**Background**

We make small household appliances for a large retail chain that sells them under its own label and reopens the price every year. The chain wants a small round sweeping robot for people in flats with hard floors. It should keep dust down between proper cleanings, start at one touch and need no setting up.

**Goals**

- Pick up loose dust, hair and sand grains up to 0.4 mm, and hold 10 g of it.
- Take off the fine film of dust that remains on the floor.
- Travel at 0.15 m/s or more, and turn away from walls and furniture without help.
- Run for 1.2 hours on a charge, and recharge within 4 hours.
- Let the user empty and clean it without tools.

**Constraints**

- Volume: 200,000 a year.
- Cost: at most 8 euros ex works, packed, with room for yearly reductions.
- Size: at most 260 mm across and 75 mm high, to pass under furniture.
- Mass: at most 500 g.
- Supply: rated 3.7 V and 3 W. It charges from a 5 V, 0.5 A household charger with a micro-USB B plug, and must not move while plugged in.
- Loads: a hand leaning on the top with 100 N, and a thumb pressing the control with 60 N.
- Environment: dry indoor floors with long hair and threads on them. These must not reach the drive.

**Design reasoning**

## What the floor and the hand ask for

The robot is 230 mm across and 65 mm high. I expect about 400 g; adding up the pieces gives about 430 g, or 4.2 N. The drive axle lies 54 mm ahead of centre and two idlers 65 mm behind it. The cell and bin sit to the rear, so that the drive wheels carry about 45%, or 1.9 N.

The hand is the hard case. Centred over the drive axle, its 100 N puts 50 N on each drive wheel; right over a single wheel or idler, that one takes it all.

## Turning away without a controller

| Choice | Taken | Rejected, and why |
|---|---|---|
| Steering | One motor drives a wheel pair in a freely swivelling turret | Two driven wheels need a second drive motor, bumper switches and a controller, which all add cost |
| Pick-up | Fan and narrow throat | A brush needs its own drive and winds up hair |
| Wiping | Cloth on a floating plate, 0.15 N | A cloth carrying the rear drags with 2.3 N × 0.3 = 0.7 N, more than the 0.6 N at which I expect the turret to swing |
| Energy | One 18650 lithium cell, 36 g | Three NiMH AA cells weigh about 80 g |

The motor stays on the frame. The gearbox's upright output shaft passes through the turret's hollow neck and drives the axle through 1:1 mitre gears. The same torque tries to turn the turret, and the tyres' grip resists it. When the body is stopped, the tyres slip and the turret swings until the way is free. It can turn endlessly without a slip ring.

One wheel is pressed on the axle. The other sits with 0.4 mm of play on a square. It slips first, because the turret's reaction adds to its push.

## From 7,000 rpm to a walking robot

- **Ratio:** 8:32, 12:36 and 10:40 give 48:1. The motor's 7,000 rpm becomes 146 rpm, and 28 mm wheels run at 0.21 m/s.
- **Torque available:** 0.5 mN m × 48 × 0.7 = 17 mN m rated, and 84 mN m at stall.
- **Torque needed:** both tyres together slip at about 1.9 N × 0.6 × 14 mm = 16 mN m, and the turret swings sooner. Both happen long before the motor stalls.
- **Layout:** a crown gear lets the motor lie flat, with its can no higher than 47 mm.
- **Axle under the hand:** 50 N per wheel at a 4.3 mm lever on the 2.5 mm seat gives 140 MPa, or 280 MPa with all 100 N on one wheel. Heading narrows the seat from 3.5 mm wire, which hardens its steel to a yield of about 500 MPa, so it bears both.
- **Axle bearings:** 50 N / (1.6 × 3 mm) = 10 MPa in acetal. With all 100 N on one wheel, the nearer bearing takes 100 × 28.6/23.2 = 123 N, or 26 MPa.
- **Turret opening:** the wheels measure 40 mm over their outsides and 28 mm across, a diagonal of 49 mm. A 54 mm cap turns in a 57.4 mm opening. The 1.7 mm gap and the closed gear case are meant to keep hair from the reduction gears, but it can still reach the axle through the wheels' slots.

## Air that carries sand

The 42 mm impeller at 9,000 rpm has a tip speed of 19.8 m/s. Half ρu² is 235 Pa, so I count on 200 Pa with the inlet shut. I expect 0.85 l/s with a clean filter. Through a 52 × 4 mm throat that is 4 m/s. Sand of 0.4 mm falls at about 3 m/s, so this should lift it.

A rubber lip trails behind the throat, and a flap shuts the throat when the fan stops. Air rises into the tray, leaves its dust under the filter in the lid, and passes down beside the tray into the duct. The filter's open area is 2,020 mm², so air crosses it at 0.42 m/s and loses about 21 Pa. The tray holds about 50 ml, or 10 g at 0.2 g/ml.

Exhaust fills the room under the cover and leaves by ten slots behind the cloth and by the gap round the base.

## Keeping a hand off the mechanism

Four posts on the base end 0.2 mm under the cover and take the load off the dome. The wheels push up on the gear case, whose ribs lead that force to two screws, 50 N each when the hand is centred. The button rides on the switch's stem. The cover keeps it in, but stays 0.6 mm clear of its flange.

## One switch, one small board

The cell holds 1.2 Ah × 3.7 V = 4.4 Wh. A latching switch feeds both motors, which share one frame size for cost. A transistor opens their line while 5 V is plugged in. Each motor has a resettable fuse: stalled in this circuit they draw 1.05 A and 0.75 A, above the trip currents of 0.8 A and 0.6 A. With the cell down to 3.0 V they draw only about 0.85 A and 0.61 A, so whether the fuses still trip in time has to be worked out.

Leads are 26 AWG, nipped in forks on the base and plugged into the board. The cell's plug has four poles and the others two. Nothing electrical hangs on the cover.

## Pieces and how they are made

At a 30 s cycle, 200,000 shots take 1,670 hours, so one cavity per large moulding is enough.

| Pieces | Material | Process | What it asks of the shape |
|---|---|---|---|
| Base, cover, button, fan housing, bin, filter frame, cloth plate, turret cap, loose wheel, cell clamp | ABS | Injection moulding; button painted | Main walls of 1.3 to 2.2 mm, draft, cored bosses |
| Gear case, gear lid, crown gear, output gear, firm wheel | PA6 | Injection moulding | Flat parting planes |
| Motor pinion, middle gear, two mitre gears, turret body, impeller | Acetal | Injection moulding | Gates sunk where a face rubs |
| Two idlers; two tyres | PP; TPE | Injection moulding | Tyres strip off a low bead |
| Axle, output shaft | C10C steel | Cold heading, knurling, nickel plating | Small steps, one head |
| Duct cover; filter and cloth; flap and lip; gasket and cell pad | ABS sheet; felt; rubber; foam | Die cutting | Flat outlines |
| Board | FR4 | Etched, reflowed, plug headers wave-soldered | Parts on a flat panel |

Acetal meets PA6 in all three reduction meshes and in the turret's journal, because unlike plastics wear less on each other. Motors, cell, switch, connectors, pins, screws and hook-and-loop tape are bought.

## Built on the base

1. Build the drive as a unit: turret body, output shaft and gears in the case, then lid, axle and turret cap.
2. Bond the duct cover and gasket to the base, snap in the idlers, and hang the cloth plate on two washer-head screws.
3. Screw on the drive, fan, cell clamp and board. Push in the switch and plug in the leads.
4. Set the button on its stem, lower the cover and drive four screws from below.
5. Hook in the bin, swing it shut and press on the cloth.

The user presses one latch to swing the bin out, unclips its lid and peels off the cloth. Four screws open the robot, and two more release the cell.

## Check against the brief

- **One touch, no setting up:** met; one press latches the switch, and both motors run.
- **Dust, hair and 0.4 mm sand:** to be tested.
- **10 g of dust:** missed with fluff, to be tested with heavier dust. The bin holds it only when full to the brim and at 0.2 g/ml; fluff will fill it sooner. The tray must grow, and the well with it; how far has to be worked out from the weight of swept dust. Turret, fan, cell and switch hem the well in, so the body may have to grow too.
- **Fine film:** to be tested. The cloth presses with only 0.15 N.
- **0.15 m/s:** met; 0.21 m/s at 3.7 V, and 0.16 m/s with the cell down to 3.0 V. Both are at the rated 17 mN m; 0.1 N of drag takes only 1.4 mN m.
- **Turning away:** to be tested. I expect the turret to swing at a pull of 0.6 N, against 0.1 N of drag.
- **1.2 hours:** met by calculation; 4.4 Wh / 3 W = 1.5 hours. Aged to 80%, the cell still gives 0.96 Ah / 0.6 A = 1.6 hours at the current I expect.
- **Recharge in 4 hours:** to be tested; 1.2 Ah / 0.5 A = 2.4 hours, plus the taper at the end.
- **Emptying and cleaning without tools:** met for bin, filter and cloth; missed for hair wound on the axle, which takes a screwdriver. The turret cap must come off by hand instead of being held by two screws, yet hold the 123 − 100 = 23 N with which the axle's far end presses on it when all 100 N stand on one wheel. Snap arms lock the idlers' pins, so whether hair comes off there by hand has to be tested.
- **200,000 a year:** met by moulding, heading and die cutting.
- **8 euros:** not costed; that must be done before release, packed and with room for yearly reductions. The single drive motor, the absence of a controller, the shared motor size and the ABS shells serve it; the floor sensors named below work against it.
- **Size:** met as drawn, 230 mm and 65 mm; to be checked again with the larger tray.
- **500 g:** met as drawn by estimate, 400 to 430 g; the larger tray and the floor sensors must share the last 70 g.
- **3.7 V, 3 W:** met by the motors, rated 1.1 + 1.8 = 2.9 W; whether the floor sensors can do with the other 0.1 W has to be checked.
- **Micro-USB charging:** met by the socket. **No motion while plugged in:** to be tested on the board.
- **100 N hand:** to be tested; I expect the top to give about 3 mm. The cover stands only 0.6 mm above the button's flange, so how far it then presses the switch has to be worked out.
- **60 N thumb:** to be tested.
- **Hair:** missed for the axle, which it can reach through the wheels' slots; to be tested for the reduction gears. The turret must shield the axle beside both wheels, and that has to be tested with long hair and for clearance from the loose wheel, which rocks on its square.

I accept these weak spots. Coarse grit and crumbs stay on the floor. The throat is far narrower than the body, and the path is random. The switch is the user's only stop.

The bin's lid has no seal; the filter puts 21 Pa on that joint when clean, and more as it clogs. That stays open: the leak has to be measured, and the lid must get a seal if dust reaches the exhaust.

Nothing senses a stair, and that I don't accept: the robot could fall on someone below. Floor sensors in the base must cut the drive motor at an edge; their places and the stopping distance have to be tested.

The changes called for above are not yet in the model that follows, and there is no release without them.

design.py (build123d, millimetres) builds the pieces and their assembly, and ends with product, the parts list, where each made piece names the folder of its shop programs. Its other words: bodies: what moves as one, the first standing still; joins: how the copies of a body hold; joints: a tree, each at 0 in the pose drawn; holds_by: the pair that keeps a setting, or hand, or load; lifted: off the floor for this move; stops: copies that meet at the end of a range; couples: gears, screws, belts and cables; rolls: how it runs on the floor; cables: drawn only; order: each copy with the way it comes from, and how far; show: about six seconds of the product at work; along: threaded on before the wire is fixed; limbs: a latch, tab or flap that bends as part of its piece; yearly: how many are made in a year; spec: the ratings, loads, sizes and flows of such a product; turn: leaves its place by turning; drives: what moves each axis; tools: tool points with their payload. Part 1 of 3:

FILE: design.py
"""Round floor sweeper: bump-and-go turret drive, suction fan with dust bin, dust cloth, lithium cell."""

import functools
from math import acos, cos, pi, radians, sin, sqrt, tan

from build123d import *


# ---- All mouldings
WALL, RIB, WEB, BLEND = 1.6, 1.3, 1.5, 0.7
DRAFT, RIB_DRAFT = 1, 0.6  # degrees
BOSS_D, PILOT_D, PILOT_DEPTH, SCREW_HOLE_D = 5.6, 2.1, 7.6, 2.9  # for 2.6 x 8 tapping screws
BARB, WINDOW_L = 0.7, 2.6  # reach of a snap hook, and the window under it
PRESS, GRIP, RUN = 0.05, 0.08, 0.2  # interference of a round seat (a knurl adds to it) and of a square one, play of a journal
MOTOR_PRESS = 0.02  # of an acetal hub on a motor's plain shaft; the knurl stands above it
LATCH_GAP = 0.25  # under a hook that locks, so that it always drops in
GATE_WELL_D, GATE_WELL_DEPTH = 1.8, 0.25  # keeps the scar of a pin gate below a thrust face
IDLER_GATE_R, MIDDLE_GATE_R, MITRE_GATE_R = 2, 1.7, 2.8  # from each hub's axis

# ---- Cover
BODY_R, SKIRT_Z = 115, 5
DOME_Z, DOME_R = 62, 510
FIELD_R, CHANNEL_R, CHANNEL_DEPTH = 96, 101.5, 1
BROW_W, BROW_R, CREST_R = 2, 3, 0.6  # the field rolls softly into the channel; the shoulder rises sharply from it
SHOULDER_R, SHOULDER_Z = 12.5, 52.3
LAND_W, LAND_R, LAND_CORNER_R, LAND_TAPER = 23.5, 20, 5.5, 12
OVAL_W, OVAL_SPAN, OVAL_LEDGE, OVAL_STEP, OVAL_ROUND = 59, 70.5, 2.2, 0.65, 0.6
BEZEL_D, BEZEL_Z, BEZEL_ROUND = 38, 63.7, 2
CRESCENT_STEP, STEP_CHAMFER = 0.7, 0.5
FLUTE_END_R, FLUTE_END_TAPER, FLUTE_LAND = 94, 28, 0.6
FLUTE_DEPTH, FLUTE_GROWTH = 0.2, 0.11  # a flute deepens with its width
RIDGES = [  # right halves of the four lines that bound the flutes, innermost first
    [(0, -68.5), (16.5, -65.5), (31, -56.5), (43, -40.5), (50.5, -20.5), (54.5, -1), (56.5, 19), (57.5, 39), (60.5, 53), (66, 67), (70.5, 75)],
    [(0, -72.3), (18.5, -69), (34.5, -58.5), (49, -40.5), (58.5, -20.5), (64, -1), (68.5, 19), (71.5, 33), (76, 43), (80, 49.5), (86, 56)],
    [(0, -76), (19.5, -72.3), (37.5, -60.7), (55, -40.5), (67, -21), (74.5, -1), (78.5, 11), (84.5, 21), (90, 26.5), (97, 31)],
    [(0, -79.7), (21, -75.5), (40.5, -63), (58, -44.5), (70, -29), (80, -13.5), (88, -5), (95.5, 0), (102, 3)],
]
TOWER_R, TOWER_Z, TOWER_D, TOWERS = 103, 40.5, 10.6, 4  # screw towers
STOP_RIBS = 8  # ribs in the skirt that stand on the base's rim

# ---- Button and switch
BUTTON_D, BUTTON_Z, BUTTON_GAP, BUTTON_CROWN = 22.5, 65, 0.5, 0.6
FLANGE_D, FLANGE_Z, FLANGE_T, BUTTON_TRAVEL = 26.5, 58.4, 1.2, 2.5
SWITCH_W, SWITCH_Z, SWITCH_H, SWITCH_SEAT, SWITCH_LUG_Y, SWITCH_LUG_L = 12, 42, 8, 3, 2, 4  # 12 x 12 latching switch
STEM_W, STEM_Z, STEM_GRIP, STEM_FOOT_Z, SLIT_W = 3, 58, 3, 46, 0.8
COLLAR_Z = FLANGE_Z + 0.6  # the cover keeps the button in, but never holds the switch down

# ---- Base
BASE_R, FLOOR_Z, RIM_Z, FLOOR_RIB_H = 112.5, SKIRT_Z + WALL, 11, 3  # the towers' cups centre the cover, so the rim clears its skirt
TURRET_Y, OPENING_D = 54, 57.4
IDLER_X, IDLER_Y, IDLER_D, IDLER_W, IDLER_HUB, IDLER_GAP = 55, -65, 20, 7, 8.4, 1.5
PIN_D, PIN_L = 2, 16  # ISO 2338 pins
PIN_SLOT_W, PIN_SLOT_L, KEEPER_X, KEEPER_L, KEEPER_T = 2.1, 12.8, 8.2, 10, 1.1  # slot that carries an idler's pin, and the arms that keep it in
KEEPER_Z = (IDLER_D - PIN_D) / 2 - LATCH_GAP
CELL_Y, CELL_Z, CELL_D, CELL_L, CELL_END = -77, 17.5, 18.4, 65, 0.8  # 18650 cell, and room for its tabs at each end
SADDLE_X, CLAMP_SPAN, CLAMP_W, CLAMP_H, PAD_T, PAD_SQUEEZE = 20, 28, 12, 4, 3, 1
CLAMP_Z = CELL_Z + CELL_D / 2 + PAD_T - PAD_SQUEEZE
FLOOR_RIB_X, CUP_H, CORE_D = 36.7, 1.5, 3.3
FRONT_POST, REAR_POST, POST_W, POST_GAP = (13, 20.5), (30, -35), 8, 0.2  # two pairs of posts take a hand's load off the dome
VENT_W, VENT_X, VENT_PITCH, VENTS, VENT_FRONT, VENT_R = 3.2, 9, 5, 5, -96.5, 109.5  # exhaust slots on each side, behind the cloth

# ---- Cloth: it clings to a plate that floats under the base, so only the plate's own weight presses it on the floor
CLOTH_R, CLOTH_FRONT, CLOTH_BACK, CLOTH_T = 111, -56, -95, 1.5
PLATE_T, PLATE_DROP, GUIDE_X, GUIDE_Y, GUIDE_Z, GUIDE_PLAY, GUIDE_HEAD_D = 2.2, 1, 71, -77, 12.6, 0.7, 8
PLATE_RISE = SKIRT_Z - CLOTH_T - PLATE_T
TAPE_T, TAPE_W, TAPE_L, TAPE_EDGE = 0.6, 10, 88, 1.8  # each half of the hook-and-loop tape, which holds the cloth's front and rear edge
DOT_D, DOT_X, DOT_Y = 14, 79, -65  # dots of the same tape hold its two corners

# ---- Gears: module 0.5, 8:32 x 12:36 x 10:40 = 48:1, then mitres at 1:1
MODULE, PRESSURE, SHIFT, BACKLASH = 0.5, radians(20), 0.3, 0.05  # backlash is taken off each tooth
MOTOR_TEETH, CROWN_TEETH, CROWN_PINION_TEETH, MIDDLE_TEETH, MIDDLE_PINION_TEETH, OUTPUT_TEETH = 8, 32, 12, 36, 10, 40
MESH_IN = 0.06  # the pins stand closer by this, since the teeth push the gears apart through their play
GEAR_LIFT, GEAR_DROP = 0.05, 0.2  # end float; the teeth push the crown gear up against the lid
MIDDLE_X = MODULE * (OUTPUT_TEETH + MIDDLE_PINION_TEETH) / 2 - MESH_IN
CROWN_X = MIDDLE_X + MODULE * (MIDDLE_TEETH + CROWN_PINION_TEETH) / 2 - MESH_IN
OUTPUT_Z, OUTPUT_W, OUTPUT_HUB_D, OUTPUT_HUB = 35.2, 3, 5.4, 6
MIDDLE_Z, MIDDLE_PINION_W, MIDDLE_W, MIDDLE_H = 34.8, 4, 1.8, 7.2
CROWN_Z, CROWN_H, CROWN_T, CROWN_FACE = 38.4, 6, 1.2, 1.2
CROWN_TIP, CROWN_ROOT = 1.65, 2.75  # above the motor's axis
GEAR_HUB_D, GEAR_BORE_D, PINION_SEAT, PINION_CAP = 4.2, 2.15, 4.7, 1
MITRE_MODULE, MITRE_TEETH, MITRE_FRONT, MITRE_BACK, MITRE_END, MITRE_HUB_D = 0.8, 16, 4.3, 7.1, 10.5, 7  # from the cones' apex

# ---- Motors: size 130
MOTOR_D, MOTOR_FLATS, MOTOR_L, MOTOR_SHAFT_D, MOTOR_SHAFT_L, ARMATURE_D = 20, 15, 25, 2, 9.5, 12.6
NOSE_D, NOSE_L, TAIL_D, TAIL_L, LUG_X, LUG_L = 6, 1.6, 10, 2, 7.8, 3
KNURL_D, KNURL_Z, KNURL_L, KNURL_RIDGES = 2.15, 5, 4, 4  # straight ridges on the shaft, which cut their own grooves in pinion and impeller

# ---- Gear case: its +x runs from the turret to the motor
CASE_TURN, CASE_Z, SPLIT_Z, LID_Z, CASE_HALF_W, CASE_DISC_D = -20, 30, 39.5, 47.3, 13, 61
MOTOR_X, CRADLE_XS, PIN_Z, PIN_SEAT_D = 41, (47, 60), 31.3, 5.2
CASE_END = MOTOR_X + MOTOR_L + 0.2 + WALL
CASE_SCREWS, CASE_PEGS, PEG_D = [(10, 16.5), (56, -16.5)], [(10, -16.5), (56, 16.5)], 2.4
CASE_FEET, CASE_RIB_H = [(23, 23), (-23, -23)], 2.6

# ---- Turret and wheels
WHEEL_D, WHEEL_W, TRACK, RIM_D, BEAD_W, BEAD_H = 28, 6, 34, 23, 2, 0.5
WHEEL_HUB, FIRM_HUB_D, LOOSE_HUB_D, ROCK_ROOM = 8.6, 6.5, 8, 2  # the loose wheel rocks by 3.7 degrees, 1.3 at its tyre
TYRE_STRETCH, END_FLOAT = 0.55, 0.3
AXLE_Z, HUB_INNER, HUB_OUTER = WHEEL_D / 2, (TRACK - WHEEL_HUB) / 2, (TRACK + WHEEL_HUB) / 2
AXLE_HEAD, SQUARE_END = -HUB_OUTER - END_FLOAT, -HUB_INNER - END_FLOAT
SHAFT_D, HEAD_D, HEAD_H, SQUARE_PLAY, SHAFT_TOP = 3, 5.5, 1, 0.4, 46
SHOULDER = 0.25  # each pressed hub stops with its countersink on a 45 degree step of this height
AXLE_D, SEAT_D = SHAFT_D + 2 * SHOULDER, SHAFT_D - 2 * SHOULDER
BOX_W, BOX_L, TURRET_TOP, NECK_D, JOURNAL_D, JOURNAL_Z = 24.8, 19.2, 26.3, 8, 12, 34.8
CAP_D, CAP_Z, CAP_LIP, CAP_SCREWS, SPIGOT = 54, 4, 4.5, [(1, -12), (1, 12)], 1  # the screws stand off centre, so the cap fits one way

# ---- Bin and filter: their origin is the middle of the well
WELL_X, WELL_Y, WELL_W, WELL_L, WELL_Z, WELL_CORNER = 3.5, -14, 83.4, 55, 32, 4
TRAY_W, TRAY_L, TRAY_Z, BIN_Z, BIN_T, BIN_PLAY, TONGUE_Z = 68, 47, 25, 3, 1.5, 0.3, 8
GASKET_W, GASKET_T, GASKET_SQUEEZE = 3, 1.5, 0.5  # soft EPDM foam in a rebate round the well's mouth; 4 N squeeze it
SOLE_Z, REBATE_W = BIN_Z + BIN_T, GASKET_W + 2 * BIN_PLAY
REBATE_Z = SOLE_Z + GASKET_T - GASKET_SQUEEZE
TOE_X, TOE_Y, TOE_W, TOE_REACH, TOE_SLOT = -48.2, 32, 6, 2.3, 4.8  # two toes hook over the base's floor at one end
LATCH_X, LATCH_W, LATCH_Z, LATCH_SPAN, LATCH_CATCH, LATCH_LIP = 52.3, 29, 22, 6, 1, 1.8  # at the other end a U-spring locks on it
GRIP_W, GRIP_L, GRIP_DEPTH = 18, 19.5, 9  # hollow for the finger that presses the latch
BARB_W = (LATCH_W - GRIP_W) / 2 - WALL - BIN_PLAY  # of the latch's barbs, beside the hollow's walls
NOZZLE_Y, NOZZLE_W, NOZZLE_L, NOZZLE_Z, THROAT_Y, THROAT_W, THROAT_L = 13, 55.4, 12, 15.5, 10.5, 52, 4
FLAP_W, FLAP_L, FLAP_T, FLAP_HINGE_Y, FLAP_LIFT = 55, 12, 0.2, 15, 40  # 35 Pa lifts it by that many degrees
STRIP_W, STRIP_L, STRIP_T, STRIP_Z, STRIP_SLOPE = 51, 8.8, 0.3, 7.5, 60  # rubber lip behind the throat; the floor bends it back by 0.3 with 0.02 N
FRAME_BORDER, FRAME_BAR, FRAME_SKIRT, FRAME_STOP_X, FILTER_T, FILTER_SQUEEZE = 4.5, 2.4, 3, 20, 1, 0.25
CLIP_Y, CLIP_W, CLIP_L, CLIP_BARB_W, CLIP_DRAW, TAB_W, TAB_L = 23.55, 11, 7, 6, 0.25, 20, 5  # the lid's two clips and its lift tabs
POCKET_W, POCKET_H, POCKET_DEPTH, POCKET_Z = CLIP_BARB_W + 1, 2.8, BARB, TRAY_Z - CLIP_L - CLIP_DRAW  # for the clips' barbs

# ---- Fan: turns clockwise, seen from above
FAN_X, FAN_Y, FAN_TURN, DECK_Z, FAN_ROOF_Z = -70, -22, -35, 12.6, 22.5
VOLUTE_X, VOLUTE_ARCS, OUTLET_Y = -29, [(28, 90), (26.5, 90), (25, 90), (23.5, 40)], 49.5  # radius and sweep
DUCT_Y, DUCT_W, DUCT_LAND, DUCT_COVER_T, EYE_D = -20, 34, 1.2, 1, 20
FAN_EARS, FAN_HOOK_W, EAR_W, CHEEK_H, DECK_LIP = [(2, 33), (-2, -36)], 7, 8, 10, 1.5
IMPELLER_D, IMPELLER_Z, IMPELLER_HUB_D, IMPELLER_HUB_Z = 42, 13.4, 5, 1.4
BLADES, BLADE_H, BLADE_T, BLADE_ROOT_R, BLADE_SWEEP = 7, 6.9, 1.2, 9, 48
FAN_MOTOR_Z, FAN_HOOK_Y = FAN_ROOF_Z + WALL, MOTOR_FLATS / 2 + 0.33

# ---- Board: its origin is the edge under the micro-USB socket, its +x points outward
PORT_TURN = -20
BOARD_R, BOARD_Z, BOARD_T, BOARD_L, BOARD_W = 113.4, 14.5, 1.6, 35, 44
BOARD_SCREWS, SOCKET_X, PLUG_PITCH, PIN_ROW = [(-9, -16), (-9, 16)], -29, 2, -0.55  # JST PH headers
SOCKET_YS = {"cell": -14, "fan": -4.5, "switch": 5, "drive": 14.5}
CELL_POLES = 4  # plus, minus and both leads of the thermistor
USB_W, USB_H, USB_L, USB_OVERHANG = 7.5, 2.5, 5, 0.7  # micro-USB B receptacle
PORT_W, PORT_H, LAMP_Y, LAMP_W = 9.6, 3.1, 7.5, 2  # opening for a micro-USB B plug, widened to show the charge lamp
PORT_Z = BOARD_Z + BOARD_T - 0.3
NOTCH_W, NOTCH_Y = PORT_W / 2 + LAMP_Y + LAMP_W / 2, (LAMP_Y + LAMP_W / 2 - PORT_W / 2) / 2

# ---- Wiring
WIRE_D, WIRE_NIP, FORK_W, FORK_DEPTH = 1.1, 0.15, 6, 4.5  # 26 AWG
WELL_TOP, IDLER_TOP = WELL_Z + WALL, IDLER_D + IDLER_GAP + WALL
FORKS = {  # x, y, height of the root and of the lowest lead, and the heading of the leads
    "fan": [(-28, -22, WELL_TOP, 35.5, 0), (28, -22, WELL_TOP, 35.5, 0)],
    "switch": [(28, -6, WELL_TOP, 35.5, 0)],
    "cell": [(IDLER_X, IDLER_Y + 5, IDLER_TOP, 26, 90)],
    "drive": [(74, 4, FLOOR_Z, 28, -90)],
}

# ---- Where the units stand
AT_TURRET = Location((0, TURRET_Y, 0))
AT_CASE = Location((0, TURRET_Y, 0), (0, 0, CASE_TURN))
AT_AXLE = Location((0, TURRET_Y, AXLE_Z), (0, 90, 0))
AT_CELL = Location((0, CELL_Y, 0))
AT_BIN = Location((WELL_X, WELL_Y, 0))
AT_STRIP = AT_BIN * Location((0, THROAT_Y - THROAT_L / 2, STRIP_Z), (STRIP_SLOPE, 0, 0)) * Pos(0, -STRIP_L / 2, -STRIP_T)
AT_FAN = Location((FAN_X, FAN_Y, 0), (0, 0, FAN_TURN))
AT_PORT = Rot(Z=PORT_TURN) * Pos(BOARD_R, 0, 0)
AT_BOARD_TOP = AT_PORT * Pos(Z=BOARD_Z + BOARD_T)
AT_DRIVE_MOTOR = AT_CASE * Location(Plane((MOTOR_X, 0, SPLIT_Z), x_dir=(0, -1, 0), z_dir=(-1, 0, 0)))
AT_FAN_MOTOR = AT_FAN * Location((0, 0, FAN_MOTOR_Z), (180, 0, 0))
TOWER_SPOTS = [(round(p.position.X, 6), round(p.position.Y, 6)) for p in PolarLocations(TOWER_R, TOWERS)]
IDLER_SPOTS = [(-IDLER_X, IDLER_Y), (IDLER_X, IDLER_Y)]
GUIDE_SPOTS, DOT_SPOTS = [(-GUIDE_X, GUIDE_Y), (GUIDE_X, GUIDE_Y)], [(-DOT_X, DOT_Y), (DOT_X, DOT_Y)]
TAPE_SPOTS = [(0, CLOTH_FRONT - TAPE_EDGE - TAPE_W / 2), (0, CLOTH_BACK + TAPE_EDGE + TAPE_W / 2)]
CLAMP_SPOTS = [(0, -CLAMP_SPAN / 2), (0, CLAMP_SPAN / 2)]
PIN_SPOTS = [(MIDDLE_X, 0), (CROWN_X, 0)]
MIDDLE, SIDES = [(0, 0)], (-1, 1)
CUT = Mode.SUBTRACT


# ======== Features that many pieces share


def spots_at(place, spots):
    """Points of a unit's plan, in the plan of the product."""
    return [tuple((place * Pos(*spot)).position)[:2] for spot in spots]


def lean(height, taper=DRAFT):
    """How much a drafted feature narrows across, over that height."""
    return 2 * abs(height) * tan(radians(taper))


def drafted(plan, z0, z1, mode=Mode.ADD, taper=DRAFT, blend=0):
    """Extrudes a plan from height z0 up or down to z1; it has its size at z0 and narrows from there. blend rounds its edges at z1."""
    with BuildPart(mode=Mode.PRIVATE) as feature:
        extrude(plan, amount=abs(z1 - z0), taper=taper)
        if blend:
            fillet(feature.faces().group_by(Axis.Z)[-1].edges(), blend)
    prism = feature.part
    add((prism if z1 > z0 else prism.mirror(Plane.XY)).moved(Pos(Z=z0)), mode=mode)


def rounds(d, spots, z0, z1, mode=Mode.ADD, taper=DRAFT, blend=0):
    """Round posts or holes."""
    with BuildSketch() as plan:
        with Locations(*spots):
            Circle(d / 2)
    drafted(plan.sketch, z0, z1, mode, taper, blend)


def blocks(w, l, spots, z0, z1, mode=Mode.ADD, taper=DRAFT, r=0, turn=0, blend=0):
    """Ribs, boxes or pockets, w along x and l along y, with corners of radius r."""
    with BuildSketch() as plan:
        with Locations(*spots):
            RectangleRounded(w, l, r, rotation=turn) if r else Rectangle(w, l, rotation=turn)
    drafted(plan.sketch, z0, z1, mode, taper, blend)


def root_blend(d, spots, z, way=1):
    """A fillet round the root of a boss that stands up (way 1) or hangs down (-1) from a face at z."""
    r = d / 2 - lean(BLEND) / 2
    with BuildPart(mode=Mode.PRIVATE) as ring:
        with BuildSketch(Plane.XZ):
            with BuildLine():
                TangentArc((r + BLEND, 0), (r, way * BLEND), tangent=(-1, 0))
                Polyline((r, way * BLEND), (r - 0.2, way * BLEND), (r - 0.2, 0), (r + BLEND, 0))
            make_face()
        revolve(axis=Axis.Z)
    add([ring.part.moved(Pos(*spot, z)) for spot in spots])


def pilots(spots, mouth_z, depth=-PILOT_DEPTH):
    """Holes for tapping screws, with a lead-in."""
    rounds(PILOT_D, spots, mouth_z, mouth_z + depth, CUT, RIB_DRAFT)
    rounds(PILOT_D + 0.6, spots, mouth_z, mouth_z + 0.5 * depth / abs(depth), CUT, 35)


def lead_in(d, z, way, spots=MIDDLE):
    """A chamfer at the mouth of a bore that runs from z up (way 1) or down (-1)."""
    rounds(d + 0.5, spots, z, z + 0.4 * way, CUT, 40)


def gate_well(r, z):
    """A recess for a pin gate, at radius r in a hub's upper end."""
    rounds(GATE_WELL_D, [(r, 0)], z, z - GATE_WELL_DEPTH, CUT, 10)


def snap_hook(y, width, z0, catch_z):
    """An upright arm at +y whose square barb points to -y."""
    slope = lean(catch_z - z0, RIB_DRAFT) / 2
    face, top = y - slope, catch_z + 3
    with BuildPart() as hook:
        with BuildSketch(Plane.YZ):
            with BuildLine():
                Polyline((y, z0), (y + 1.7, z0), (face + 1.2, top), (face + 0.3, top), (face - BARB - 0.1, catch_z + 0.5),
                         (face - BARB - 0.1, catch_z), (face, catch_z), close=True)
            make_face()
        extrude(amount=width, both=True)
        blocks(width, 12, [(0, y)], z0, top + 1, Mode.INTERSECT, RIB_DRAFT)
    return hook.part


# ======== Cover and button


def dome_z(r, lift=0):
    """Height of the dome at radius r, or of a face that lies lift above it."""
    return DOME_Z - DOME_R + sqrt((DOME_R + lift) ** 2 - r * r)


def ridge(n):
    half = RIDGES[n]
    return Edge.make_spline([Vector(-x, y) for x, y in half[:0:-1]] + [Vector(x, y) for x, y in half])


def skin_profile(inset):
    """Half section of the cover's outside, or of the face that lies inset under it."""
    top, low, round_z = -inset, -inset - CHANNEL_DEPTH, SHOULDER_Z - SHOULDER_R
    centre = Vector(BODY_R - lean(round_z - SKIRT_Z) / 2 - SHOULDER_R, round_z)
    on_round = lambda angle: centre + Vector(SHOULDER_R - inset, 0).rotate(Axis.Z, angle)
    foot, step, crest = FIELD_R - inset / 2, CHANNEL_R + inset / 2, on_round(88 - 3 * inset)
    brow = foot - BROW_W
    with BuildSketch(Plane.XZ) as profile:
        with BuildLine():
            dome = ThreePointArc(*[(r, dome_z(r, top)) for r in (0, brow / 2, brow)])
            Polyline(dome @ 1, (foot, dome_z(foot, low)), (step, dome_z(step, low)), crest)
            ThreePointArc(crest, on_round(45), on_round(DRAFT))
            Polyline(on_round(DRAFT), (BODY_R - inset + lean(inset) / 2, SKIRT_Z - inset), (0, SKIRT_Z - inset), dome @ 0)
        make_face()
        if not inset:
            for r, radius in ((brow, BROW_R), (foot, BROW_R), (crest.X, CREST_R)):
                fillet([v for v in profile.vertices() if abs(v.X - r) < 0.01], radius)
    return profile.sketch


def land_cutter(inset):
    """The gap in the shoulder through which the channel runs out at the front."""
    foot, step, low = FIELD_R - inset / 2, CHANNEL_R + inset / 2, -inset - CHANNEL_DEPTH
    a, b = Vector(foot, dome_z(foot, low)), Vector(step, dome_z(step, low))
    half, top = LAND_W / 2 + inset, SHOULDER_Z + 1
    with BuildPart() as cutter:
        with BuildSketch(Plane.XZ):
            with BuildLine():
                floor = Line((a + b) / 2, b)
                roll = JernArc(b, floor % 1, LAND_R - inset, -62)
                Polyline(roll @ 1, ((roll @ 1).X, top), ((floor @ 0).X, top), floor @ 0)
            make_face()
        revolve(axis=Axis.Z)
        with BuildSketch(mode=Mode.PRIVATE) as plan:
            Circle(step + 0.2)
            Rectangle(2 * half, BODY_R + 10, align=(Align.CENTER, Align.MIN))
            fillet([v for v in plan.vertices() if abs(abs(v.X) - half) < 0.01 and v.Y < step], LAND_CORNER_R)
        drafted(plan.sketch, top, top - 20, Mode.INTERSECT, LAND_TAPER)
    return cutter.part


@functools.cache
def flute(n):
    """The hollow between ridges n and n + 1: an arc that widens and deepens toward both tips."""
    inner, outer, stations = ridge(n), ridge(n + 1), 32
    on_dome = lambda p, lift=0: Vector(p.X, p.Y, dome_z(p.length, lift))
    sections = []
    for t in (k / stations for k in range(stations + 1)):
        a, b = inner @ t, outer @ t
        way, width = (b - a).normalized(), (b - a).length
        lands = [FLUTE_LAND / 2 / way.cross(edge % t).length for edge in (inner, outer)]
        bottom = on_dome((a + b) / 2, -FLUTE_DEPTH - FLUTE_GROWTH * width)
        arc = Edge.make_three_point_arc(on_dome(a + way * lands[0]), bottom, on_dome(b - way * lands[1]))
        start, end = arc.position_at(-0.1), arc.position_at(1.1)
        peak = (start + end) / 2 + Vector(0, 0, 3)
        sections.append(Wire([Edge.make_three_point_arc(start, bottom, end), Edge.make_three_point_arc(end, peak, start)]))
    return Solid.make_loft(sections)


def dome_cap(lift, radius):
    """A disc whose top lies lift above the dome."""
    with BuildPart() as cap:
        with BuildSketch(Plane.YZ):
            with BuildLine():
                top = ThreePointArc(*[(r, dome_z(r, lift)) for r in (0, radius / 2, radius)])
                Polyline(top @ 1, (radius + 2.5, SHOULDER_Z - 5), (0, SHOULDER_Z - 5), top @ 0)
            make_face()
        revolve(axis=Axis.Z)
    return cap.part


def oval_tier(width, lift, edge=0):
    """One step of the oval panel."""
    with BuildPart() as tier:
        with BuildSketch():
            with Locations((0, OVAL_SPAN / 2)):
                SlotCenterToCenter(OVAL_SPAN, width, rotation=90)
        extrude(amount=BUTTON_Z)
        add(dome_cap(lift, CHANNEL_R + 2), mode=Mode.INTERSECT)
        if edge:
            fillet(tier.faces().filter_by(GeomType.SPHERE).edges().sort_by(Axis.X)[-1], edge)
    return tier.part


def crescent():
    """The raised field between the outermost ridge and the channel."""
    with BuildPart() as field:
        with BuildSketch():
            with BuildLine():
                edge = ridge(3)
                add(edge)
                Polyline(edge @ 1, (BODY_R, -BODY_R), (-BODY_R, -BODY_R), edge @ 0)
            make_face()
        extrude(amount=BUTTON_Z)
        add(dome_cap(CRESCENT_STEP, FIELD_R - 0.5), mode=Mode.INTERSECT)
        chamfer(field.faces().filter_by(GeomType.SPHERE).edges().filter_by(GeomType.BSPLINE), STEP_CHAMFER)
    return field.part


def skin(inset):
    """The cover as a solid, or the room inside it."""
    end_r, slope = FLUTE_END_R + inset / 2, tan(radians(FLUTE_END_TAPER))
    field = Solid.make_cone(end_r - 6 * slope, end_r + 16 * slope, 22, Plane.XY.offset(dome_z(FLUTE_END_R, -inset) - 6))
    with BuildPart() as body:
        revolve(Rot(Z=60) * skin_profile(inset), axis=Axis.Z)
        with PolarLocations(0, 2):
            add(land_cutter(inset), mode=CUT)
        for n in range(len(RIDGES) - 1):
            add(flute(n).moved(Pos(Z=-inset)) & field, mode=CUT)
        if inset:
            add(oval_tier(OVAL_W - inset, OVAL_STEP - inset))
            add(oval_tier(OVAL_W - 2 * OVAL_LEDGE - inset, 2 * OVAL_STEP - inset))
        else:
            add(crescent())
            add(oval_tier(OVAL_W, OVAL_STEP, OVAL_ROUND))
            add(oval_tier(OVAL_W - 2 * OVAL_LEDGE, 2 * OVAL_STEP, OVAL_ROUND))
        rounds(BEZEL_D + 2.4 - inset, MIDDLE, BEZEL_Z - 2 - inset, BEZEL_Z - inset, taper=45, blend=0 if inset else BEZEL_ROUND)
    return body.part


@functools.cache
def make_cover():
    hole_d = BUTTON_D + 2 * BUTTON_GAP
    with BuildPart() as fittings:  # what stands into the room
        rounds(BOSS_D - 0.2, TOWER_SPOTS, SHOULDER_Z, TOWER_Z, taper=RIB_DRAFT)
        for x, y in TOWER_SPOTS:  # ties from the bosses to the skirt
            blocks(12, RIB - 0.1, [(1.06 * x, 1.06 * y)], SHOULDER_Z, TOWER_Z + 2, taper=RIB_DRAFT, turn=90 * bool(y))
        for place in PolarLocations(BASE_R, STOP_RIBS):
            blocks(5, RIB + 0.4, [place.position], SHOULDER_Z, RIM_Z, taper=RIB_DRAFT, turn=place.orientation.Z)
        rounds(hole_d + 2 * RIB + 0.4, MIDDLE, BUTTON_Z, COLLAR_Z)  # collar round the button
        pilots(TOWER_SPOTS, TOWER_Z, PILOT_DEPTH + 1.8)  # cored up to the wall
    with BuildPart() as cover:
        add(skin(0))
        add(skin(WALL) - fittings.part, mode=CUT)
        rounds(hole_d, MIDDLE, BEZEL_Z, COLLAR_Z, CUT)
        blocks(8, NOTCH_W + lean(PORT_Z + PORT_H - SKIRT_Z), spots_at(AT_PORT, [(0, NOTCH_Y)]), SKIRT_Z, PORT_Z + PORT_H, CUT, turn=PORT_TURN)
    return cover.part


def make_button():
    r, brim_z, under_z, foot_z = BUTTON_D / 2, BUTTON_Z - BUTTON_CROWN, BUTTON_Z - WALL - 0.3, FLANGE_Z - FLANGE_T
    with BuildPart() as button:
        with BuildSketch(Plane.XZ) as section:
            with BuildLine():
                TangentArc((0, BUTTON_Z), (r, brim_z), tangent=(1, 0))
                Polyline((r, brim_z), (r + 0.1, FLANGE_Z), (FLANGE_D / 2, FLANGE_Z), (FLANGE_D / 2, foot_z),
                         (r - RIB, foot_z), (r - RIB - 0.1, under_z), (0, under_z), (0, BUTTON_Z))
            make_face()
            fillet([v for v in section.vertices() if v.X > 1 and v.Y > under_z - 0.01], 0.6)
        revolve(axis=Axis.Z)
        rounds(2 * STEM_W, MIDDLE, under_z, STEM_Z - STEM_GRIP, taper=RIB_DRAFT)  # socket for the switch's stem
        blocks(STEM_W - GRIP, STEM_W - GRIP, MIDDLE, STEM_Z - STEM_GRIP, STEM_Z, CUT, 0)
        blocks(STEM_W + 0.4, STEM_W + 0.4, MIDDLE, STEM_Z - STEM_GRIP, STEM_Z - STEM_GRIP + 0.4, CUT, 35)
        for turn in (0, 90):  # four fingers spring on the stem's corners
            blocks(3 * STEM_W, SLIT_W, MIDDLE, STEM_Z - STEM_GRIP, STEM_Z, CUT, turn=turn)
        rounds(STEM_W - 0.3, MIDDLE, STEM_Z, under_z, CUT, RIB_DRAFT)
    return button.part


# ======== Base


def volute(grow):
    """Plan of the fan's spiral chamber with its outlet, grown outward."""
    with BuildSketch() as plan:
        with BuildLine():
            curve = Line((VOLUTE_X, OUTLET_Y), (VOLUTE_X, 0))
            for radius, sweep in VOLUTE_ARCS:
                curve = JernArc(curve @ 1, curve % 1, radius, sweep)
            Polyline(curve @ 1, ((curve @ 1).X, OUTLET_Y), (VOLUTE_X, OUTLET_Y))
        make_face()
        fillet(plan.vertices().group_by(Axis.Y)[-1], 3)
        if grow:
            offset(amount=grow, kind=Kind.INTERSECTION)
    return plan.sketch


def duct(grow):
    """Plan of the air's way from the bin well to the fan's eye."""
    start = WELL_X - WELL_W / 2 + 2 * WELL_CORNER
    with BuildSketch() as plan:
        with Locations(((FAN_X + start) / 2, DUCT_Y)):
            Rectangle(start - FAN_X, DUCT_W + 2 * grow)
        with Locations((FAN_X, DUCT_Y)):
            Circle(DUCT_W / 2 + grow)
    return plan.sketch


def well_plan(grow):
    """Outline of the well's mouth, grown outward."""
    with BuildSketch() as plan:
        RectangleRounded(WELL_W + 2 * grow, WELL_L + 2 * grow, WELL_CORNER + grow)
    return plan.sketch


def grip_plan(grow):
    """Plan of the finger hollow, which opens toward the bin's latch."""
    r, straight = GRIP_W / 2 + grow, GRIP_L - GRIP_W / 2
    with BuildSketch() as plan:
        with BuildLine():
            end = ThreePointArc((LATCH_X + straight, -r), (LATCH_X + straight + r, 0), (LATCH_X + straight, r))
            Polyline(end @ 1, (LATCH_X - WELL_CORNER - grow, r), (LATCH_X - WELL_CORNER - grow, -r), end @ 0)
        make_face()
    return plan.sketch


def cover_posts(x, y, root_z, lift):
    """A pair of cross-shaped posts that end just under the cover's inner face, which lies lift above the dome there."""
    top = dome_z(Vector(x, y).length + POST_W / 2, lift) - POST_GAP
    for turn in (0, 90):
        blocks(POST_W, 1 + lean(top - root_z, RIB_DRAFT), [(s * x, y) for s in SIDES], root_z, top, taper=RIB_DRAFT, turn=turn)


def screw_posts(spots, top):
    """Bosses on the base's floor; tall ones are cored from below."""
    root_d = BOSS_D + lean(top - FLOOR_Z, RIB_DRAFT)
    rounds(root_d, spots, FLOOR_Z, top, taper=RIB_DRAFT)
    root_blend(root_d, spots, FLOOR_Z)
    pilots(spots, top)
    if top - PILOT_DEPTH > FLOOR_Z + 3:
        rounds(CORE_D, spots, SKIRT_Z, top - PILOT_DEPTH, CUT, RIB_DRAFT)


def keepers():
    """Two arms beside an idler well, rooted behind it; their barbs reach under the ends of the pin."""
    top, tip = IDLER_D / 2 + PIN_D / 2 + 0.5, PIN_L / 2 - BARB
    with BuildPart() as arms:
        blocks(KEEPER_T, KEEPER_L + 3, [(KEEPER_X + KEEPER_T / 2, 0.5 - KEEPER_L / 2)], SKIRT_Z, top, taper=RIB_DRAFT)
        blocks(5, WALL, [(KEEPER_X - 0.5, -KEEPER_L - WALL / 2)], SKIRT_Z, top, taper=RIB_DRAFT)
        with BuildSketch(Plane.XZ):
            Polygon((KEEPER_X + 0.2, KEEPER_Z), (tip, KEEPER_Z), (tip, KEEPER_Z - 0.6), (KEEPER_X + 0.2, KEEPER_Z - 3), align=None)
        extrude(amount=PIN_D / 2, both=True)
        mirror(about=Plane.YZ)
    return arms.part


def wire_fork(x, y, root_z, wire_z, turn):
    """A slotted rib that nips the leads stacked in it, and so relieves their terminals; the lowest lies at wire_z."""
    top = wire_z + FORK_DEPTH
    blocks(WALL + lean(top - root_z, RIB_DRAFT) / 2, FORK_W, [(x, y)], root_z, top, taper=RIB_DRAFT, turn=turn)
    blocks(4, WIRE_D - WIRE_NIP, [(x, y)], top, wire_z - WIRE_D / 2, CUT, RIB_DRAFT, turn=turn)
    blocks(4, WIRE_D + 0.8, [(x, y)], top, top - 0.8, CUT, 35, turn=turn)


@functools.cache
def make_base():
    well, turret = [(WELL_X, WELL_Y)], [(0, TURRET_Y)]
    idler_z = IDLER_D / 2
    chord = lambda off_centre: 2 * sqrt((BASE_R - 1) ** 2 - off_centre**2)  # a rib's length from rim to rim
    with BuildPart() as deck_hollow:  # cores the fan's deck from below, round the duct's wall
        drafted(AT_FAN * volute(WALL), SKIRT_Z, DECK_Z - WALL, blend=BLEND)
        drafted(duct(DUCT_LAND + RIB - 0.1), DECK_Z - WALL, SKIRT_Z, CUT, RIB_DRAFT)
    with BuildPart() as base:
        # Floor, rim and stiffening ribs
        rounds(2 * BASE_R, MIDDLE, SKIRT_Z, RIM_Z)
        rounds(2 * (BASE_R - WALL), MIDDLE, RIM_Z, FLOOR_Z, CUT, blend=BLEND)
        rib_z = FLOOR_Z + FLOOR_RIB_H
        blocks(chord(TURRET_Y), RIB, turret, FLOOR_Z, rib_z)
        blocks(RIB, chord(FLOOR_RIB_X), [(s * FLOOR_RIB_X, 0) for s in SIDES], FLOOR_Z, rib_z)
        # Finger hollow, and the slots for the bin's latch and toes
        drafted(AT_BIN * grip_plan(WALL), SKIRT_Z, SKIRT_Z + GRIP_DEPTH + WALL, blend=BLEND + WALL)
        drafted(AT_BIN * grip_plan(0), SKIRT_Z, SKIRT_Z + GRIP_DEPTH, CUT, blend=BLEND)
        slot_l = LATCH_X - WELL_W / 2 - GASKET_W - BIN_PLAY
        blocks(slot_l, LATCH_W + 2 * BIN_PLAY, spots_at(AT_BIN, [(LATCH_X - slot_l / 2, 0)]), SKIRT_Z, FLOOR_Z, CUT, 0)
        blocks(slot_l, LATCH_W, spots_at(AT_BIN, [(LATCH_X - slot_l / 2, 0)]), FLOOR_Z, LATCH_Z, CUT, 0)
        blocks(TOE_SLOT, TOE_W + 2 * BIN_PLAY, spots_at(AT_BIN, [(TOE_X + TOE_SLOT / 2, s * TOE_Y) for s in SIDES]), SKIRT_Z, FLOOR_Z, CUT, 0)
        # Posts under the cover; webs tie the front pair to the well and the collar
        blocks(WALL + 0.2, 2 * POST_W, [(s * FRONT_POST[0], FRONT_POST[1]) for s in SIDES], FLOOR_Z, CASE_Z - 2, taper=RIB_DRAFT)
        cover_posts(*FRONT_POST, FLOOR_Z, 2 * OVAL_STEP - WALL)
        # Collar round the turret; the gear case closes it
        rounds(OPENING_D + 2 * WALL, turret, SKIRT_Z, CASE_Z)
        root_blend(OPENING_D + 2 * WALL - lean(WALL), turret, FLOOR_Z)
        rounds(OPENING_D, turret, SKIRT_Z, CASE_Z, CUT)
        screw_posts(spots_at(AT_CASE, CASE_FEET), CASE_Z)
        # Deck under the fan, with a lip that locates its housing
        drafted(AT_FAN * volute(2 * WALL), SKIRT_Z, DECK_Z + DECK_LIP)
        drafted(AT_FAN * volute(WALL + 0.2), DECK_Z + DECK_LIP, DECK_Z, CUT)
        drafted(duct(DUCT_LAND + RIB + 0.1), SKIRT_Z, DECK_Z)
        add(deck_hollow.part, mode=CUT)
        screw_posts(spots_at(AT_FAN, FAN_EARS), FAN_ROOF_Z)
        # Bin well with the gasket's rebate, and the switch's post and the rear posts on its roof
        blocks(WELL_W + 2 * WALL, WELL_L + 2 * WALL, well, SKIRT_Z, WELL_TOP, r=WELL_CORNER + WALL, blend=BLEND + WALL)
        blocks(SWITCH_W + 2 * WALL + 0.2, SWITCH_W + 2 * WALL + 0.2, MIDDLE, WELL_TOP, SWITCH_Z + SWITCH_SEAT, r=1.5)
        blocks(WELL_W, WELL_L, well, SKIRT_Z, WELL_Z, CUT, r=WELL_CORNER, blend=BLEND)
        drafted(AT_BIN * well_plan(REBATE_W), SKIRT_Z, REBATE_Z, CUT, 0)
        cover_posts(*REAR_POST, WELL_TOP, -WALL)
        blocks(SWITCH_W, SWITCH_W, MIDDLE, WELL_Z, SWITCH_Z - WALL, CUT, r=1.2, blend=BLEND)
        blocks(SWITCH_W - GRIP, SWITCH_W - GRIP, MIDDLE, SWITCH_Z + SWITCH_SEAT, SWITCH_Z, CUT, 0)
        blocks(SWITCH_W + 0.5, SWITCH_W + 0.5, MIDDLE, SWITCH_Z + SWITCH_SEAT, SWITCH_Z + SWITCH_SEAT - 0.5, CUT, 35)
        blocks(6, 7, [(SWITCH_W / 2, 0)], SWITCH_Z + SWITCH_SEAT, SWITCH_Z, CUT, 0)  # keys the switch by its lugs
        stops = spots_at(AT_BIN, [(k * FRAME_STOP_X, s * (WELL_L / 2 - 4)) for k in SIDES for s in SIDES])
        blocks(RIB, 9, stops, WELL_Z, TRAY_Z + BIN_T + FILTER_T - FILTER_SQUEEZE)  # press the filter's frame on the bin's rim
        # Duct with the land for its cover, eye with its guard, and exhaust slots
        drafted(duct(0), SKIRT_Z, DECK_Z - WALL, CUT)
        drafted(duct(DUCT_LAND), SKIRT_Z, REBATE_Z + DUCT_COVER_T, CUT, 0)
        rounds(EYE_D, [(FAN_X, FAN_Y)], DECK_Z, DECK_Z - WALL, CUT)
        for turn in (0, 90):
            blocks(EYE_D + 1, WALL, [(FAN_X, FAN_Y)], DECK_Z - WALL, DECK_Z, taper=0, turn=turn)
        for x in (VENT_X + k * VENT_PITCH for k in range(VENTS)):
            vent_l = sqrt(VENT_R**2 - (x + VENT_W / 2) ** 2) + VENT_FRONT
            blocks(VENT_W, vent_l, [(s * x, VENT_FRONT - vent_l / 2) for s in SIDES], FLOOR_Z, SKIRT_Z, CUT, r=1)
        # Idler wells; each pin bears up into a slot, and a spring arm snaps under each of its ends
        room_w, room_l = IDLER_HUB + 2 * END_FLOAT, IDLER_D + 2 * IDLER_GAP
        blocks(room_w + 2 * WALL, room_l + 2 * WALL, IDLER_SPOTS, SKIRT_Z, IDLER_TOP, r=1.2 + WALL, blend=BLEND + WALL)
        for s in SIDES:
            blocks(4.4, KEEPER_L + 3.4, [(x + s * (PIN_SLOT_L / 2 + 2.2), y + 1.7 - KEEPER_L / 2) for x, y in IDLER_SPOTS], FLOOR_Z, SKIRT_Z, CUT, 0)
        add([keepers().moved(Pos(*spot)) for spot in IDLER_SPOTS])
        blocks(PIN_SLOT_L, PIN_SLOT_W + 2 * WALL, IDLER_SPOTS, SKIRT_Z, idler_z + PIN_SLOT_W / 2 + WALL)
        blocks(room_w, room_l, IDLER_SPOTS, SKIRT_Z, IDLER_TOP - WALL, CUT, r=1.2, blend=BLEND)
        with BuildSketch(*[Plane((x, y, idler_z), x_dir=(0, 1, 0), z_dir=(1, 0, 0)) for x, y in IDLER_SPOTS]):
            Circle(PIN_SLOT_W / 2)
            Polygon((-PIN_SLOT_W / 2 - 0.2, SKIRT_Z - idler_z), (PIN_SLOT_W / 2 + 0.2, SKIRT_Z - idler_z), (PIN_SLOT_W / 2, 0), (-PIN_SLOT_W / 2, 0), align=None)
        extrude(amount=PIN_SLOT_L / 2, both=True, mode=CUT)
        # Cradle for the cell
        blocks(WALL, CELL_D + 5, spots_at(AT_CELL, [(-SADDLE_X, 0), (SADDLE_X, 0)]), FLOOR_Z, CELL_Z - 2, taper=RIB_DRAFT)
        end_x = CELL_L / 2 + CELL_END + WALL / 2
        blocks(WALL, 10, spots_at(AT_CELL, [(s * end_x, 0) for s in SIDES]), FLOOR_Z, CELL_Z, taper=RIB_DRAFT)
        blocks(6, RIB, spots_at(AT_CELL, [(s * (end_x + 3), k * 3) for s in SIDES for k in SIDES]), FLOOR_Z, CELL_Z - 1, taper=RIB_DRAFT)  # brace the ends in a fall
        with Locations((0, CELL_Y, CELL_Z)):
            Cylinder(CELL_D / 2, CELL_L, rotation=(0, 90, 0), mode=CUT)
        screw_posts(spots_at(AT_CELL, CLAMP_SPOTS), CLAMP_Z)
        # Seat of the board, and the tongue that fills the skirt's notch below the socket
        screw_posts(spots_at(AT_PORT, BOARD_SCREWS), BOARD_Z)
        blocks(WALL, BOARD_W - 6, spots_at(AT_PORT, [(1.5 - BOARD_L, 0)]), FLOOR_Z, BOARD_Z, taper=RIB_DRAFT, turn=PORT_TURN)
        at_tongue = lambda depth: spots_at(AT_PORT, [(BODY_R - BOARD_R - 0.2 - depth, NOTCH_Y)])
        blocks(2, NOTCH_W - 0.4, at_tongue(1), SKIRT_Z, BOARD_Z, turn=PORT_TURN)
        blocks(1, NOTCH_W - 0.8, at_tongue(0.7), BOARD_Z, PORT_Z, turn=PORT_TURN)
        blocks(2.4, NOTCH_W - 1.2, at_tongue(2), SKIRT_Z, RIM_Z, turn=PORT_TURN)
        blocks(3, NOTCH_W - 1.2 - 2 * RIB, at_tongue(3.25), RIM_Z, FLOOR_Z, CUT, turn=PORT_TURN)  # the rim steps out to it
        # Towers for the cover's screws, each with a cup for the cover's boss
        rounds(TOWER_D, TOWER_SPOTS, SKIRT_Z, TOWER_Z + CUP_H)
        root_blend(TOWER_D - lean(WALL), TOWER_SPOTS, FLOOR_Z)
        rounds(TOWER_D - 2 * WALL, TOWER_SPOTS, SKIRT_Z, TOWER_Z - WALL, CUT, blend=BLEND / 2)
        rounds(BOSS_D + 0.3, TOWER_SPOTS, TOWER_Z + CUP_H, TOWER_Z, CUT, 10)
        rounds(SCREW_HOLE_D, TOWER_SPOTS, TOWER_Z, TOWER_Z - WALL, CUT, 0)
        for fork in sum(FORKS.values(), []):
            wire_fork(*fork)
        # Sleeves in which the cloth plate's guides slide
        sleeve_d, sleeve_z = BOSS_D + GUIDE_PLAY + 2 * RIB + 0.2, GUIDE_Z - PLATE_DROP
        rounds(sleeve_d, GUIDE_SPOTS, FLOOR_Z, sleeve_z)
        rounds(BOSS_D + GUIDE_PLAY, GUIDE_SPOTS, sleeve_z, SKIRT_Z, CUT, RIB_DRAFT)
    return base.part


def make_duct_cover():
    """Closes the duct from below; its end lies flush in the gasket's rebate."""
    with BuildSketch() as plan:
        add(duct(DUCT_LAND - 0.15))
        with Locations((WELL_X - WELL_W / 2, DUCT_Y)):
            Rectangle(WELL_W, 2 * DUCT_W, align=(Align.MIN, Align.CENTER), mode=CUT)
        fillet(plan.vertices().group_by(Axis.X)[-1], 0.5)
    return flat_piece(plan.sketch, DUCT_COVER_T)


def make_cell_clamp():
    with BuildPart() as clamp:
        blocks(CLAMP_W, CLAMP_SPAN + 8, MIDDLE, 0, CLAMP_H, r=4)
        blocks(CLAMP_W - 2 * RIB, CLAMP_SPAN + 8 - 2 * RIB, MIDDLE, CLAMP_H, WALL, CUT, r=4 - RIB, blend=BLEND / 2)
        rounds(SCREW_HOLE_D, CLAMP_SPOTS, WALL, 0, CUT, 0)
    return clamp.part


def make_idler():
    r, half = IDLER_D / 2, IDLER_W / 2
    with BuildPart() as idler:
        with BuildSketch(Plane.XZ) as section:
            with BuildLine():
                Polyline((r - 0.4, half), (r - 1.5, half), (r - 1.6, WEB / 2), (2.7, WEB / 2), (2.6, IDLER_HUB / 2),
                         ((PIN_D + RUN) / 2 + 0.3, IDLER_HUB / 2), ((PIN_D + RUN) / 2, IDLER_HUB / 2 - 0.3), ((PIN_D + RUN) / 2, 0), (r, 0))
                ThreePointArc((r, 0), (r - 0.13, half / 2), (r - 0.4, half))
            make_face()
            fillet([v for v in section.vertices() if abs(v.Y - WEB / 2) < 0.01], BLEND)
            mirror(about=Plane.XZ)
        revolve(axis=Axis.Z)
        gate_well(IDLER_GATE_R, IDLER_HUB / 2)
    return idler.part


# ======== Gears


def half_tooth(teeth, module, shift, r):
    """Half the angle that an involute tooth takes up at radius r."""
    involute = lambda angle: tan(angle) - angle
    base_r = module * teeth / 2 * cos(PRESSURE)
    thickness = module * (pi / 2 + 2 * shift * tan(PRESSURE)) - BACKLASH
    return thickness / (module * teeth) + involute(PRESSURE) - involute(acos(min(base_r / r, 1)))


def toothed(teeth, flank, turn=0):
    """Outline of a gear from the (radius, half angle) points of one flank, from the bottom of its round root; turn is in pitches."""
    at = lambda r, angle: (r * cos(angle), r * sin(angle))
    (root_r, _), (foot_r, foot_angle), (tip_r, tip_angle) = flank[0], flank[1], flank[-1]
    with BuildLine(mode=Mode.PRIVATE) as tooth:
        for side in SIDES:
            points = [at(r, side * angle) for r, angle in flank[1:]]
            if len(points) > 3:  # radial below the base circle
                Line(*points[:2])
            ThreePointArc(*points[-3:])
        ThreePointArc(at(tip_r, -tip_angle), at(tip_r, 0), at(tip_r, tip_angle))
        ThreePointArc(at(foot_r, foot_angle), at(root_r, pi / teeth), at(foot_r, 2 * pi / teeth - foot_angle))
    with BuildSketch() as outline:
        make_face([edge.rotate(Axis.Z, (k + turn) * 360 / teeth) for k in range(teeth) for edge in tooth.edges()])
    return outline.sketch


def spur_flank(teeth, module, shift, addendum):
    pitch_r = module * teeth / 2
    root_r, foot_r, tip_r = (pitch_r + module * (shift + height) for height in (-1.25, -1, addendum))
    start_r = max(foot_r, pitch_r * cos(PRESSURE))
    radii = [root_r, foot_r] + [start_r] * (start_r > foot_r) + [(start_r + tip_r) / 2, tip_r]
    return [(r, half_tooth(teeth, module, shift, r)) for r in radii]


def pinion_outline(teeth, turn=0.5):
    return toothed(teeth, spur_flank(teeth, MODULE, SHIFT, 0.9), turn)


def wheel_outline(teeth):
    return toothed(teeth, spur_flank(teeth, MODULE, -SHIFT, 1))


def crown_tooth(r):
    """Section of a face-gear tooth at radius r: the rack that meshes with the motor pinion there."""
    rolling_r = r * MOTOR_TEETH / CROWN_TEETH
    slope = tan(acos(MODULE * MOTOR_TEETH / 2 * cos(PRESSURE) / rolling_r))
    half = pi * r / CROWN_TEETH - rolling_r * half_tooth(MOTOR_TEETH, MODULE, SHIFT, rolling_r) - BACKLASH
    corners = [(half + (h - rolling_r) * slope, SPLIT_Z - CROWN_Z + h) for h in (CROWN_TIP, CROWN_ROOT)]
    with BuildSketch(Plane.YZ.offset(r)) as section:
        Polygon(*corners, *[(-y, z) for y, z in corners[::-1]], align=None)
    return section.sketch


def bore(d, z0, z1):
    """A hole through a hub, chamfered at both ends."""
    rounds(d, MIDDLE, z0, z1, CUT, 0)
    lead_in(d, z0, 1)
    lead_in(d, z1, -1)


def seat(d, z0, z1):
    """A hole that is pressed on a shaft of diameter d; the countersink at either end leads it on and stops on the shaft's step."""
    rounds(d - PRESS, MIDDLE, z0, z1, CUT, 0)
    for z, way in ((z0, 1), (z1, -1)):
        rounds(d + 2 * SHOULDER, MIDDLE, z, z + 2 * SHOULDER * way, CUT, 45)

def make_motor_pinion():
    """Its outer end is closed: it stops on the shaft's end, and fills from the middle without a weld line."""
    with BuildPart() as pinion:
        extrude(pinion_outline(MOTOR_TEETH, 0), amount=PINION_SEAT + PINION_CAP)
        rounds(MOTOR_SHAFT_D - MOTOR_PRESS, MIDDLE, 0, PINION_SEAT, CUT, 0)
        rounds(MOTOR_SHAFT_D + 0.2, MIDDLE, 0, 0.4, CUT, 25)
    return pinion.part


def make_crown_gear():
    disc_z, inner_r = SPLIT_Z + CROWN_ROOT - CROWN_Z, MODULE * CROWN_TEETH / 2
    with BuildPart() as tooth:
        loft([crown_tooth(inner_r), crown_tooth(inner_r + CROWN_FACE)])
    with BuildPart() as gear:
        extrude(pinion_outline(CROWN_PINION_TEETH), amount=disc_z)
        rounds(2 * (inner_r + CROWN_FACE + 0.15), MIDDLE, disc_z, disc_z + CROWN_T, taper=0)
        with PolarLocations(0, CROWN_TEETH, start_angle=180 / CROWN_TEETH):
            add(tooth.part)
        rounds(GEAR_HUB_D, MIDDLE, disc_z + CROWN_T, CROWN_H)
        root_blend(GEAR_HUB_D, MIDDLE, disc_z + CROWN_T)
        bore(GEAR_BORE_D, 0, CROWN_H)
    return gear.part


def make_middle_gear():
    with BuildPart() as gear:
        extrude(pinion_outline(MIDDLE_PINION_TEETH), amount=MIDDLE_PINION_W)
        extrude(wheel_outline(MIDDLE_TEETH).moved(Pos(Z=MIDDLE_PINION_W)), amount=MIDDLE_W)
        rounds(GEAR_HUB_D, MIDDLE, MIDDLE_PINION_W + MIDDLE_W, MIDDLE_H)
        root_blend(GEAR_HUB_D, MIDDLE, MIDDLE_PINION_W + MIDDLE_W)
        bore(GEAR_BORE_D, 0, MIDDLE_H)
        gate_well(MIDDLE_GATE_R, MIDDLE_H)
    return gear.part


def make_output_gear():
    with BuildPart() as gear:
        extrude(wheel_outline(OUTPUT_TEETH), amount=OUTPUT_W)
        rounds(MODULE * OUTPUT_TEETH - 4.4, MIDDLE, OUTPUT_W, WALL, CUT, blend=BLEND)
        rounds(OUTPUT_HUB_D, MIDDLE, WALL, OUTPUT_HUB)
        root_blend(OUTPUT_HUB_D, MIDDLE, WALL)
        seat(SEAT_D, 0, OUTPUT_HUB)
    return gear.part


def make_mitre_gear():
    """Its origin is the apex of the pitch cone. The teeth are those of the spur gear on the back cone, drawn toward the apex."""
    pitch_r, cone = MITRE_MODULE * MITRE_TEETH / 2, sqrt(0.5)
    flank = [(r * cone * MITRE_BACK / (2 * pitch_r - r * cone), angle / cone) for r, angle in spur_flank(MITRE_TEETH / cone, MITRE_MODULE, 0, 1)]
    section = lambda z: toothed(MITRE_TEETH, [(r * z / MITRE_BACK, angle) for r, angle in flank]).moved(Pos(Z=z))
    with BuildPart() as gear:
        loft([section(MITRE_FRONT), section(MITRE_BACK)], ruled=True)
        rounds(2 * (pitch_r + MITRE_MODULE * cone), MIDDLE, MITRE_FRONT, MITRE_BACK, Mode.INTERSECT, 0)
        rounds(MITRE_HUB_D, MIDDLE, MITRE_BACK, MITRE_END)
        root_blend(MITRE_HUB_D, MIDDLE, MITRE_BACK)
        seat(SHAFT_D, MITRE_FRONT, MITRE_END)
        gate_well(MITRE_GATE_R, MITRE_END)
    return gear.part


# ======== Gear case


def case_plan(inset):
    """Plan of the gear case: round about the output gear, square behind the motor."""
    half = CASE_HALF_W - inset
    with BuildSketch() as plan:
        Circle(half)
        Rectangle(CASE_END - inset, 2 * half, align=(Align.MIN, Align.CENTER))
        fillet(plan.vertices().group_by(Axis.X)[-1], 2.6 - inset)
    return plan.sketch


def motor_seat(far_z):
    """Bulkhead and cradle ribs of one half, from its floor at far_z, with the motor's room taken out."""
    across = 2 * CASE_HALF_W - WALL
    blocks(WALL, across, [(MOTOR_X - WALL / 2, 0)], far_z, SPLIT_Z, taper=RIB_DRAFT)
    blocks(RIB, across, [(x, 0) for x in CRADLE_XS], far_z, (far_z + SPLIT_Z) / 2, taper=RIB_DRAFT)
    with BuildSketch(Plane.YZ.offset(MOTOR_X)) as can:
        with Locations((0, SPLIT_Z)):
            Circle(MOTOR_D / 2)
            Rectangle(MOTOR_D, MOTOR_FLATS, mode=Mode.INTERSECT)
    extrude(can.sketch, amount=MOTOR_L, mode=CUT)
    with Locations((MOTOR_X, 0, SPLIT_Z)):
        Cylinder(NOSE_D / 2 + 0.05, 6, rotation=(0, 90, 0), mode=CUT)
    with Locations((CASE_END, 0, SPLIT_Z)):
        Cylinder(TAIL_D / 2 + 0.05, 6, rotation=(0, 90, 0), mode=CUT)
        with Locations((0, -LUG_X, 0), (0, LUG_X, 0)):
            Box(6, 2.4, 3.6, mode=CUT)  # the motor's lugs


def make_gear_case():
    floor_z, ears, foot_span = CASE_Z + WALL, CASE_SCREWS + CASE_PEGS, 2 * Vector(CASE_FEET[0]).length
    beside_feet = spots_at(Rot(Z=45), [(0, s * (EAR_W - RIB - 0.2) / 2) for s in SIDES])
    with BuildPart() as case:
        with BuildSketch(Plane.XY.offset(CASE_Z)):  # floor: lid of the turret's collar, with two feet
            Circle(CASE_DISC_D / 2)
            SlotCenterPoint((0, 0), CASE_FEET[0], EAR_W)
            add(case_plan(-0.15))
            with Locations(*[(x, y / 2) for x, y in ears]):
                SlotCenterToCenter(abs(ears[0][1]), BOSS_D + 0.2, rotation=90)
        extrude(amount=WALL)
        drafted(case_plan(-0.15), floor_z, SPLIT_Z)
        blocks(RIB, 4, [(x, y * 0.85) for x, y in ears], floor_z, SPLIT_Z, taper=RIB_DRAFT)
        blocks(foot_span - EAR_W, RIB, beside_feet, floor_z, SPLIT_Z - 0.3, taper=RIB_DRAFT, turn=45)  # two ribs take the wheels' load out to the feet
        rounds(BOSS_D + 0.2, ears, floor_z, SPLIT_Z, taper=RIB_DRAFT)
        drafted(case_plan(WALL - 0.1), SPLIT_Z, floor_z, CUT, blend=BLEND)
        blocks(foot_span + 2, RIB, beside_feet, floor_z, floor_z + CASE_RIB_H, taper=RIB_DRAFT, turn=45)  # they run on under the gears and past the screws
        motor_seat(floor_z)
        pilots(CASE_SCREWS, SPLIT_Z)
        rounds(PEG_D + 0.25, CASE_PEGS, SPLIT_Z, floor_z, CUT, RIB_DRAFT)
        rounds(SCREW_HOLE_D, CASE_FEET, floor_z, CASE_Z, CUT, 0)
        # Pilot ring in the collar
        pilot_d = OPENING_D - lean(CASE_Z - SKIRT_Z) - 0.3
        rounds(pilot_d, MIDDLE, CASE_Z, CASE_Z - 2, taper=8)
        rounds(pilot_d - 3, MIDDLE, CASE_Z - 2, CASE_Z, CUT)
        # Journal of the turret; its lower end is the thrust face
        rounds(JOURNAL_D, MIDDLE, CASE_Z, TURRET_TOP)
        rounds(JOURNAL_D, MIDDLE, floor_z, JOURNAL_Z)
        root_blend(JOURNAL_D, MIDDLE, CASE_Z, -1)
        root_blend(JOURNAL_D, MIDDLE, floor_z)
        rounds(NECK_D + RUN, MIDDLE, TURRET_TOP, OUTPUT_Z, CUT, RIB_DRAFT)
        lead_in(NECK_D + RUN, TURRET_TOP, 1)
        # Seats of the gear pins
        for spot, top in zip(PIN_SPOTS, (MIDDLE_Z, CROWN_Z)):
            rounds(PIN_SEAT_D, [spot], floor_z, top - GEAR_DROP)
            root_blend(PIN_SEAT_D, [spot], floor_z)
            rounds(PIN_D - PRESS, [spot], top - GEAR_DROP, PIN_Z, CUT, 0)
            lead_in(PIN_D, top - GEAR_DROP, -1, [spot])
    return case.part
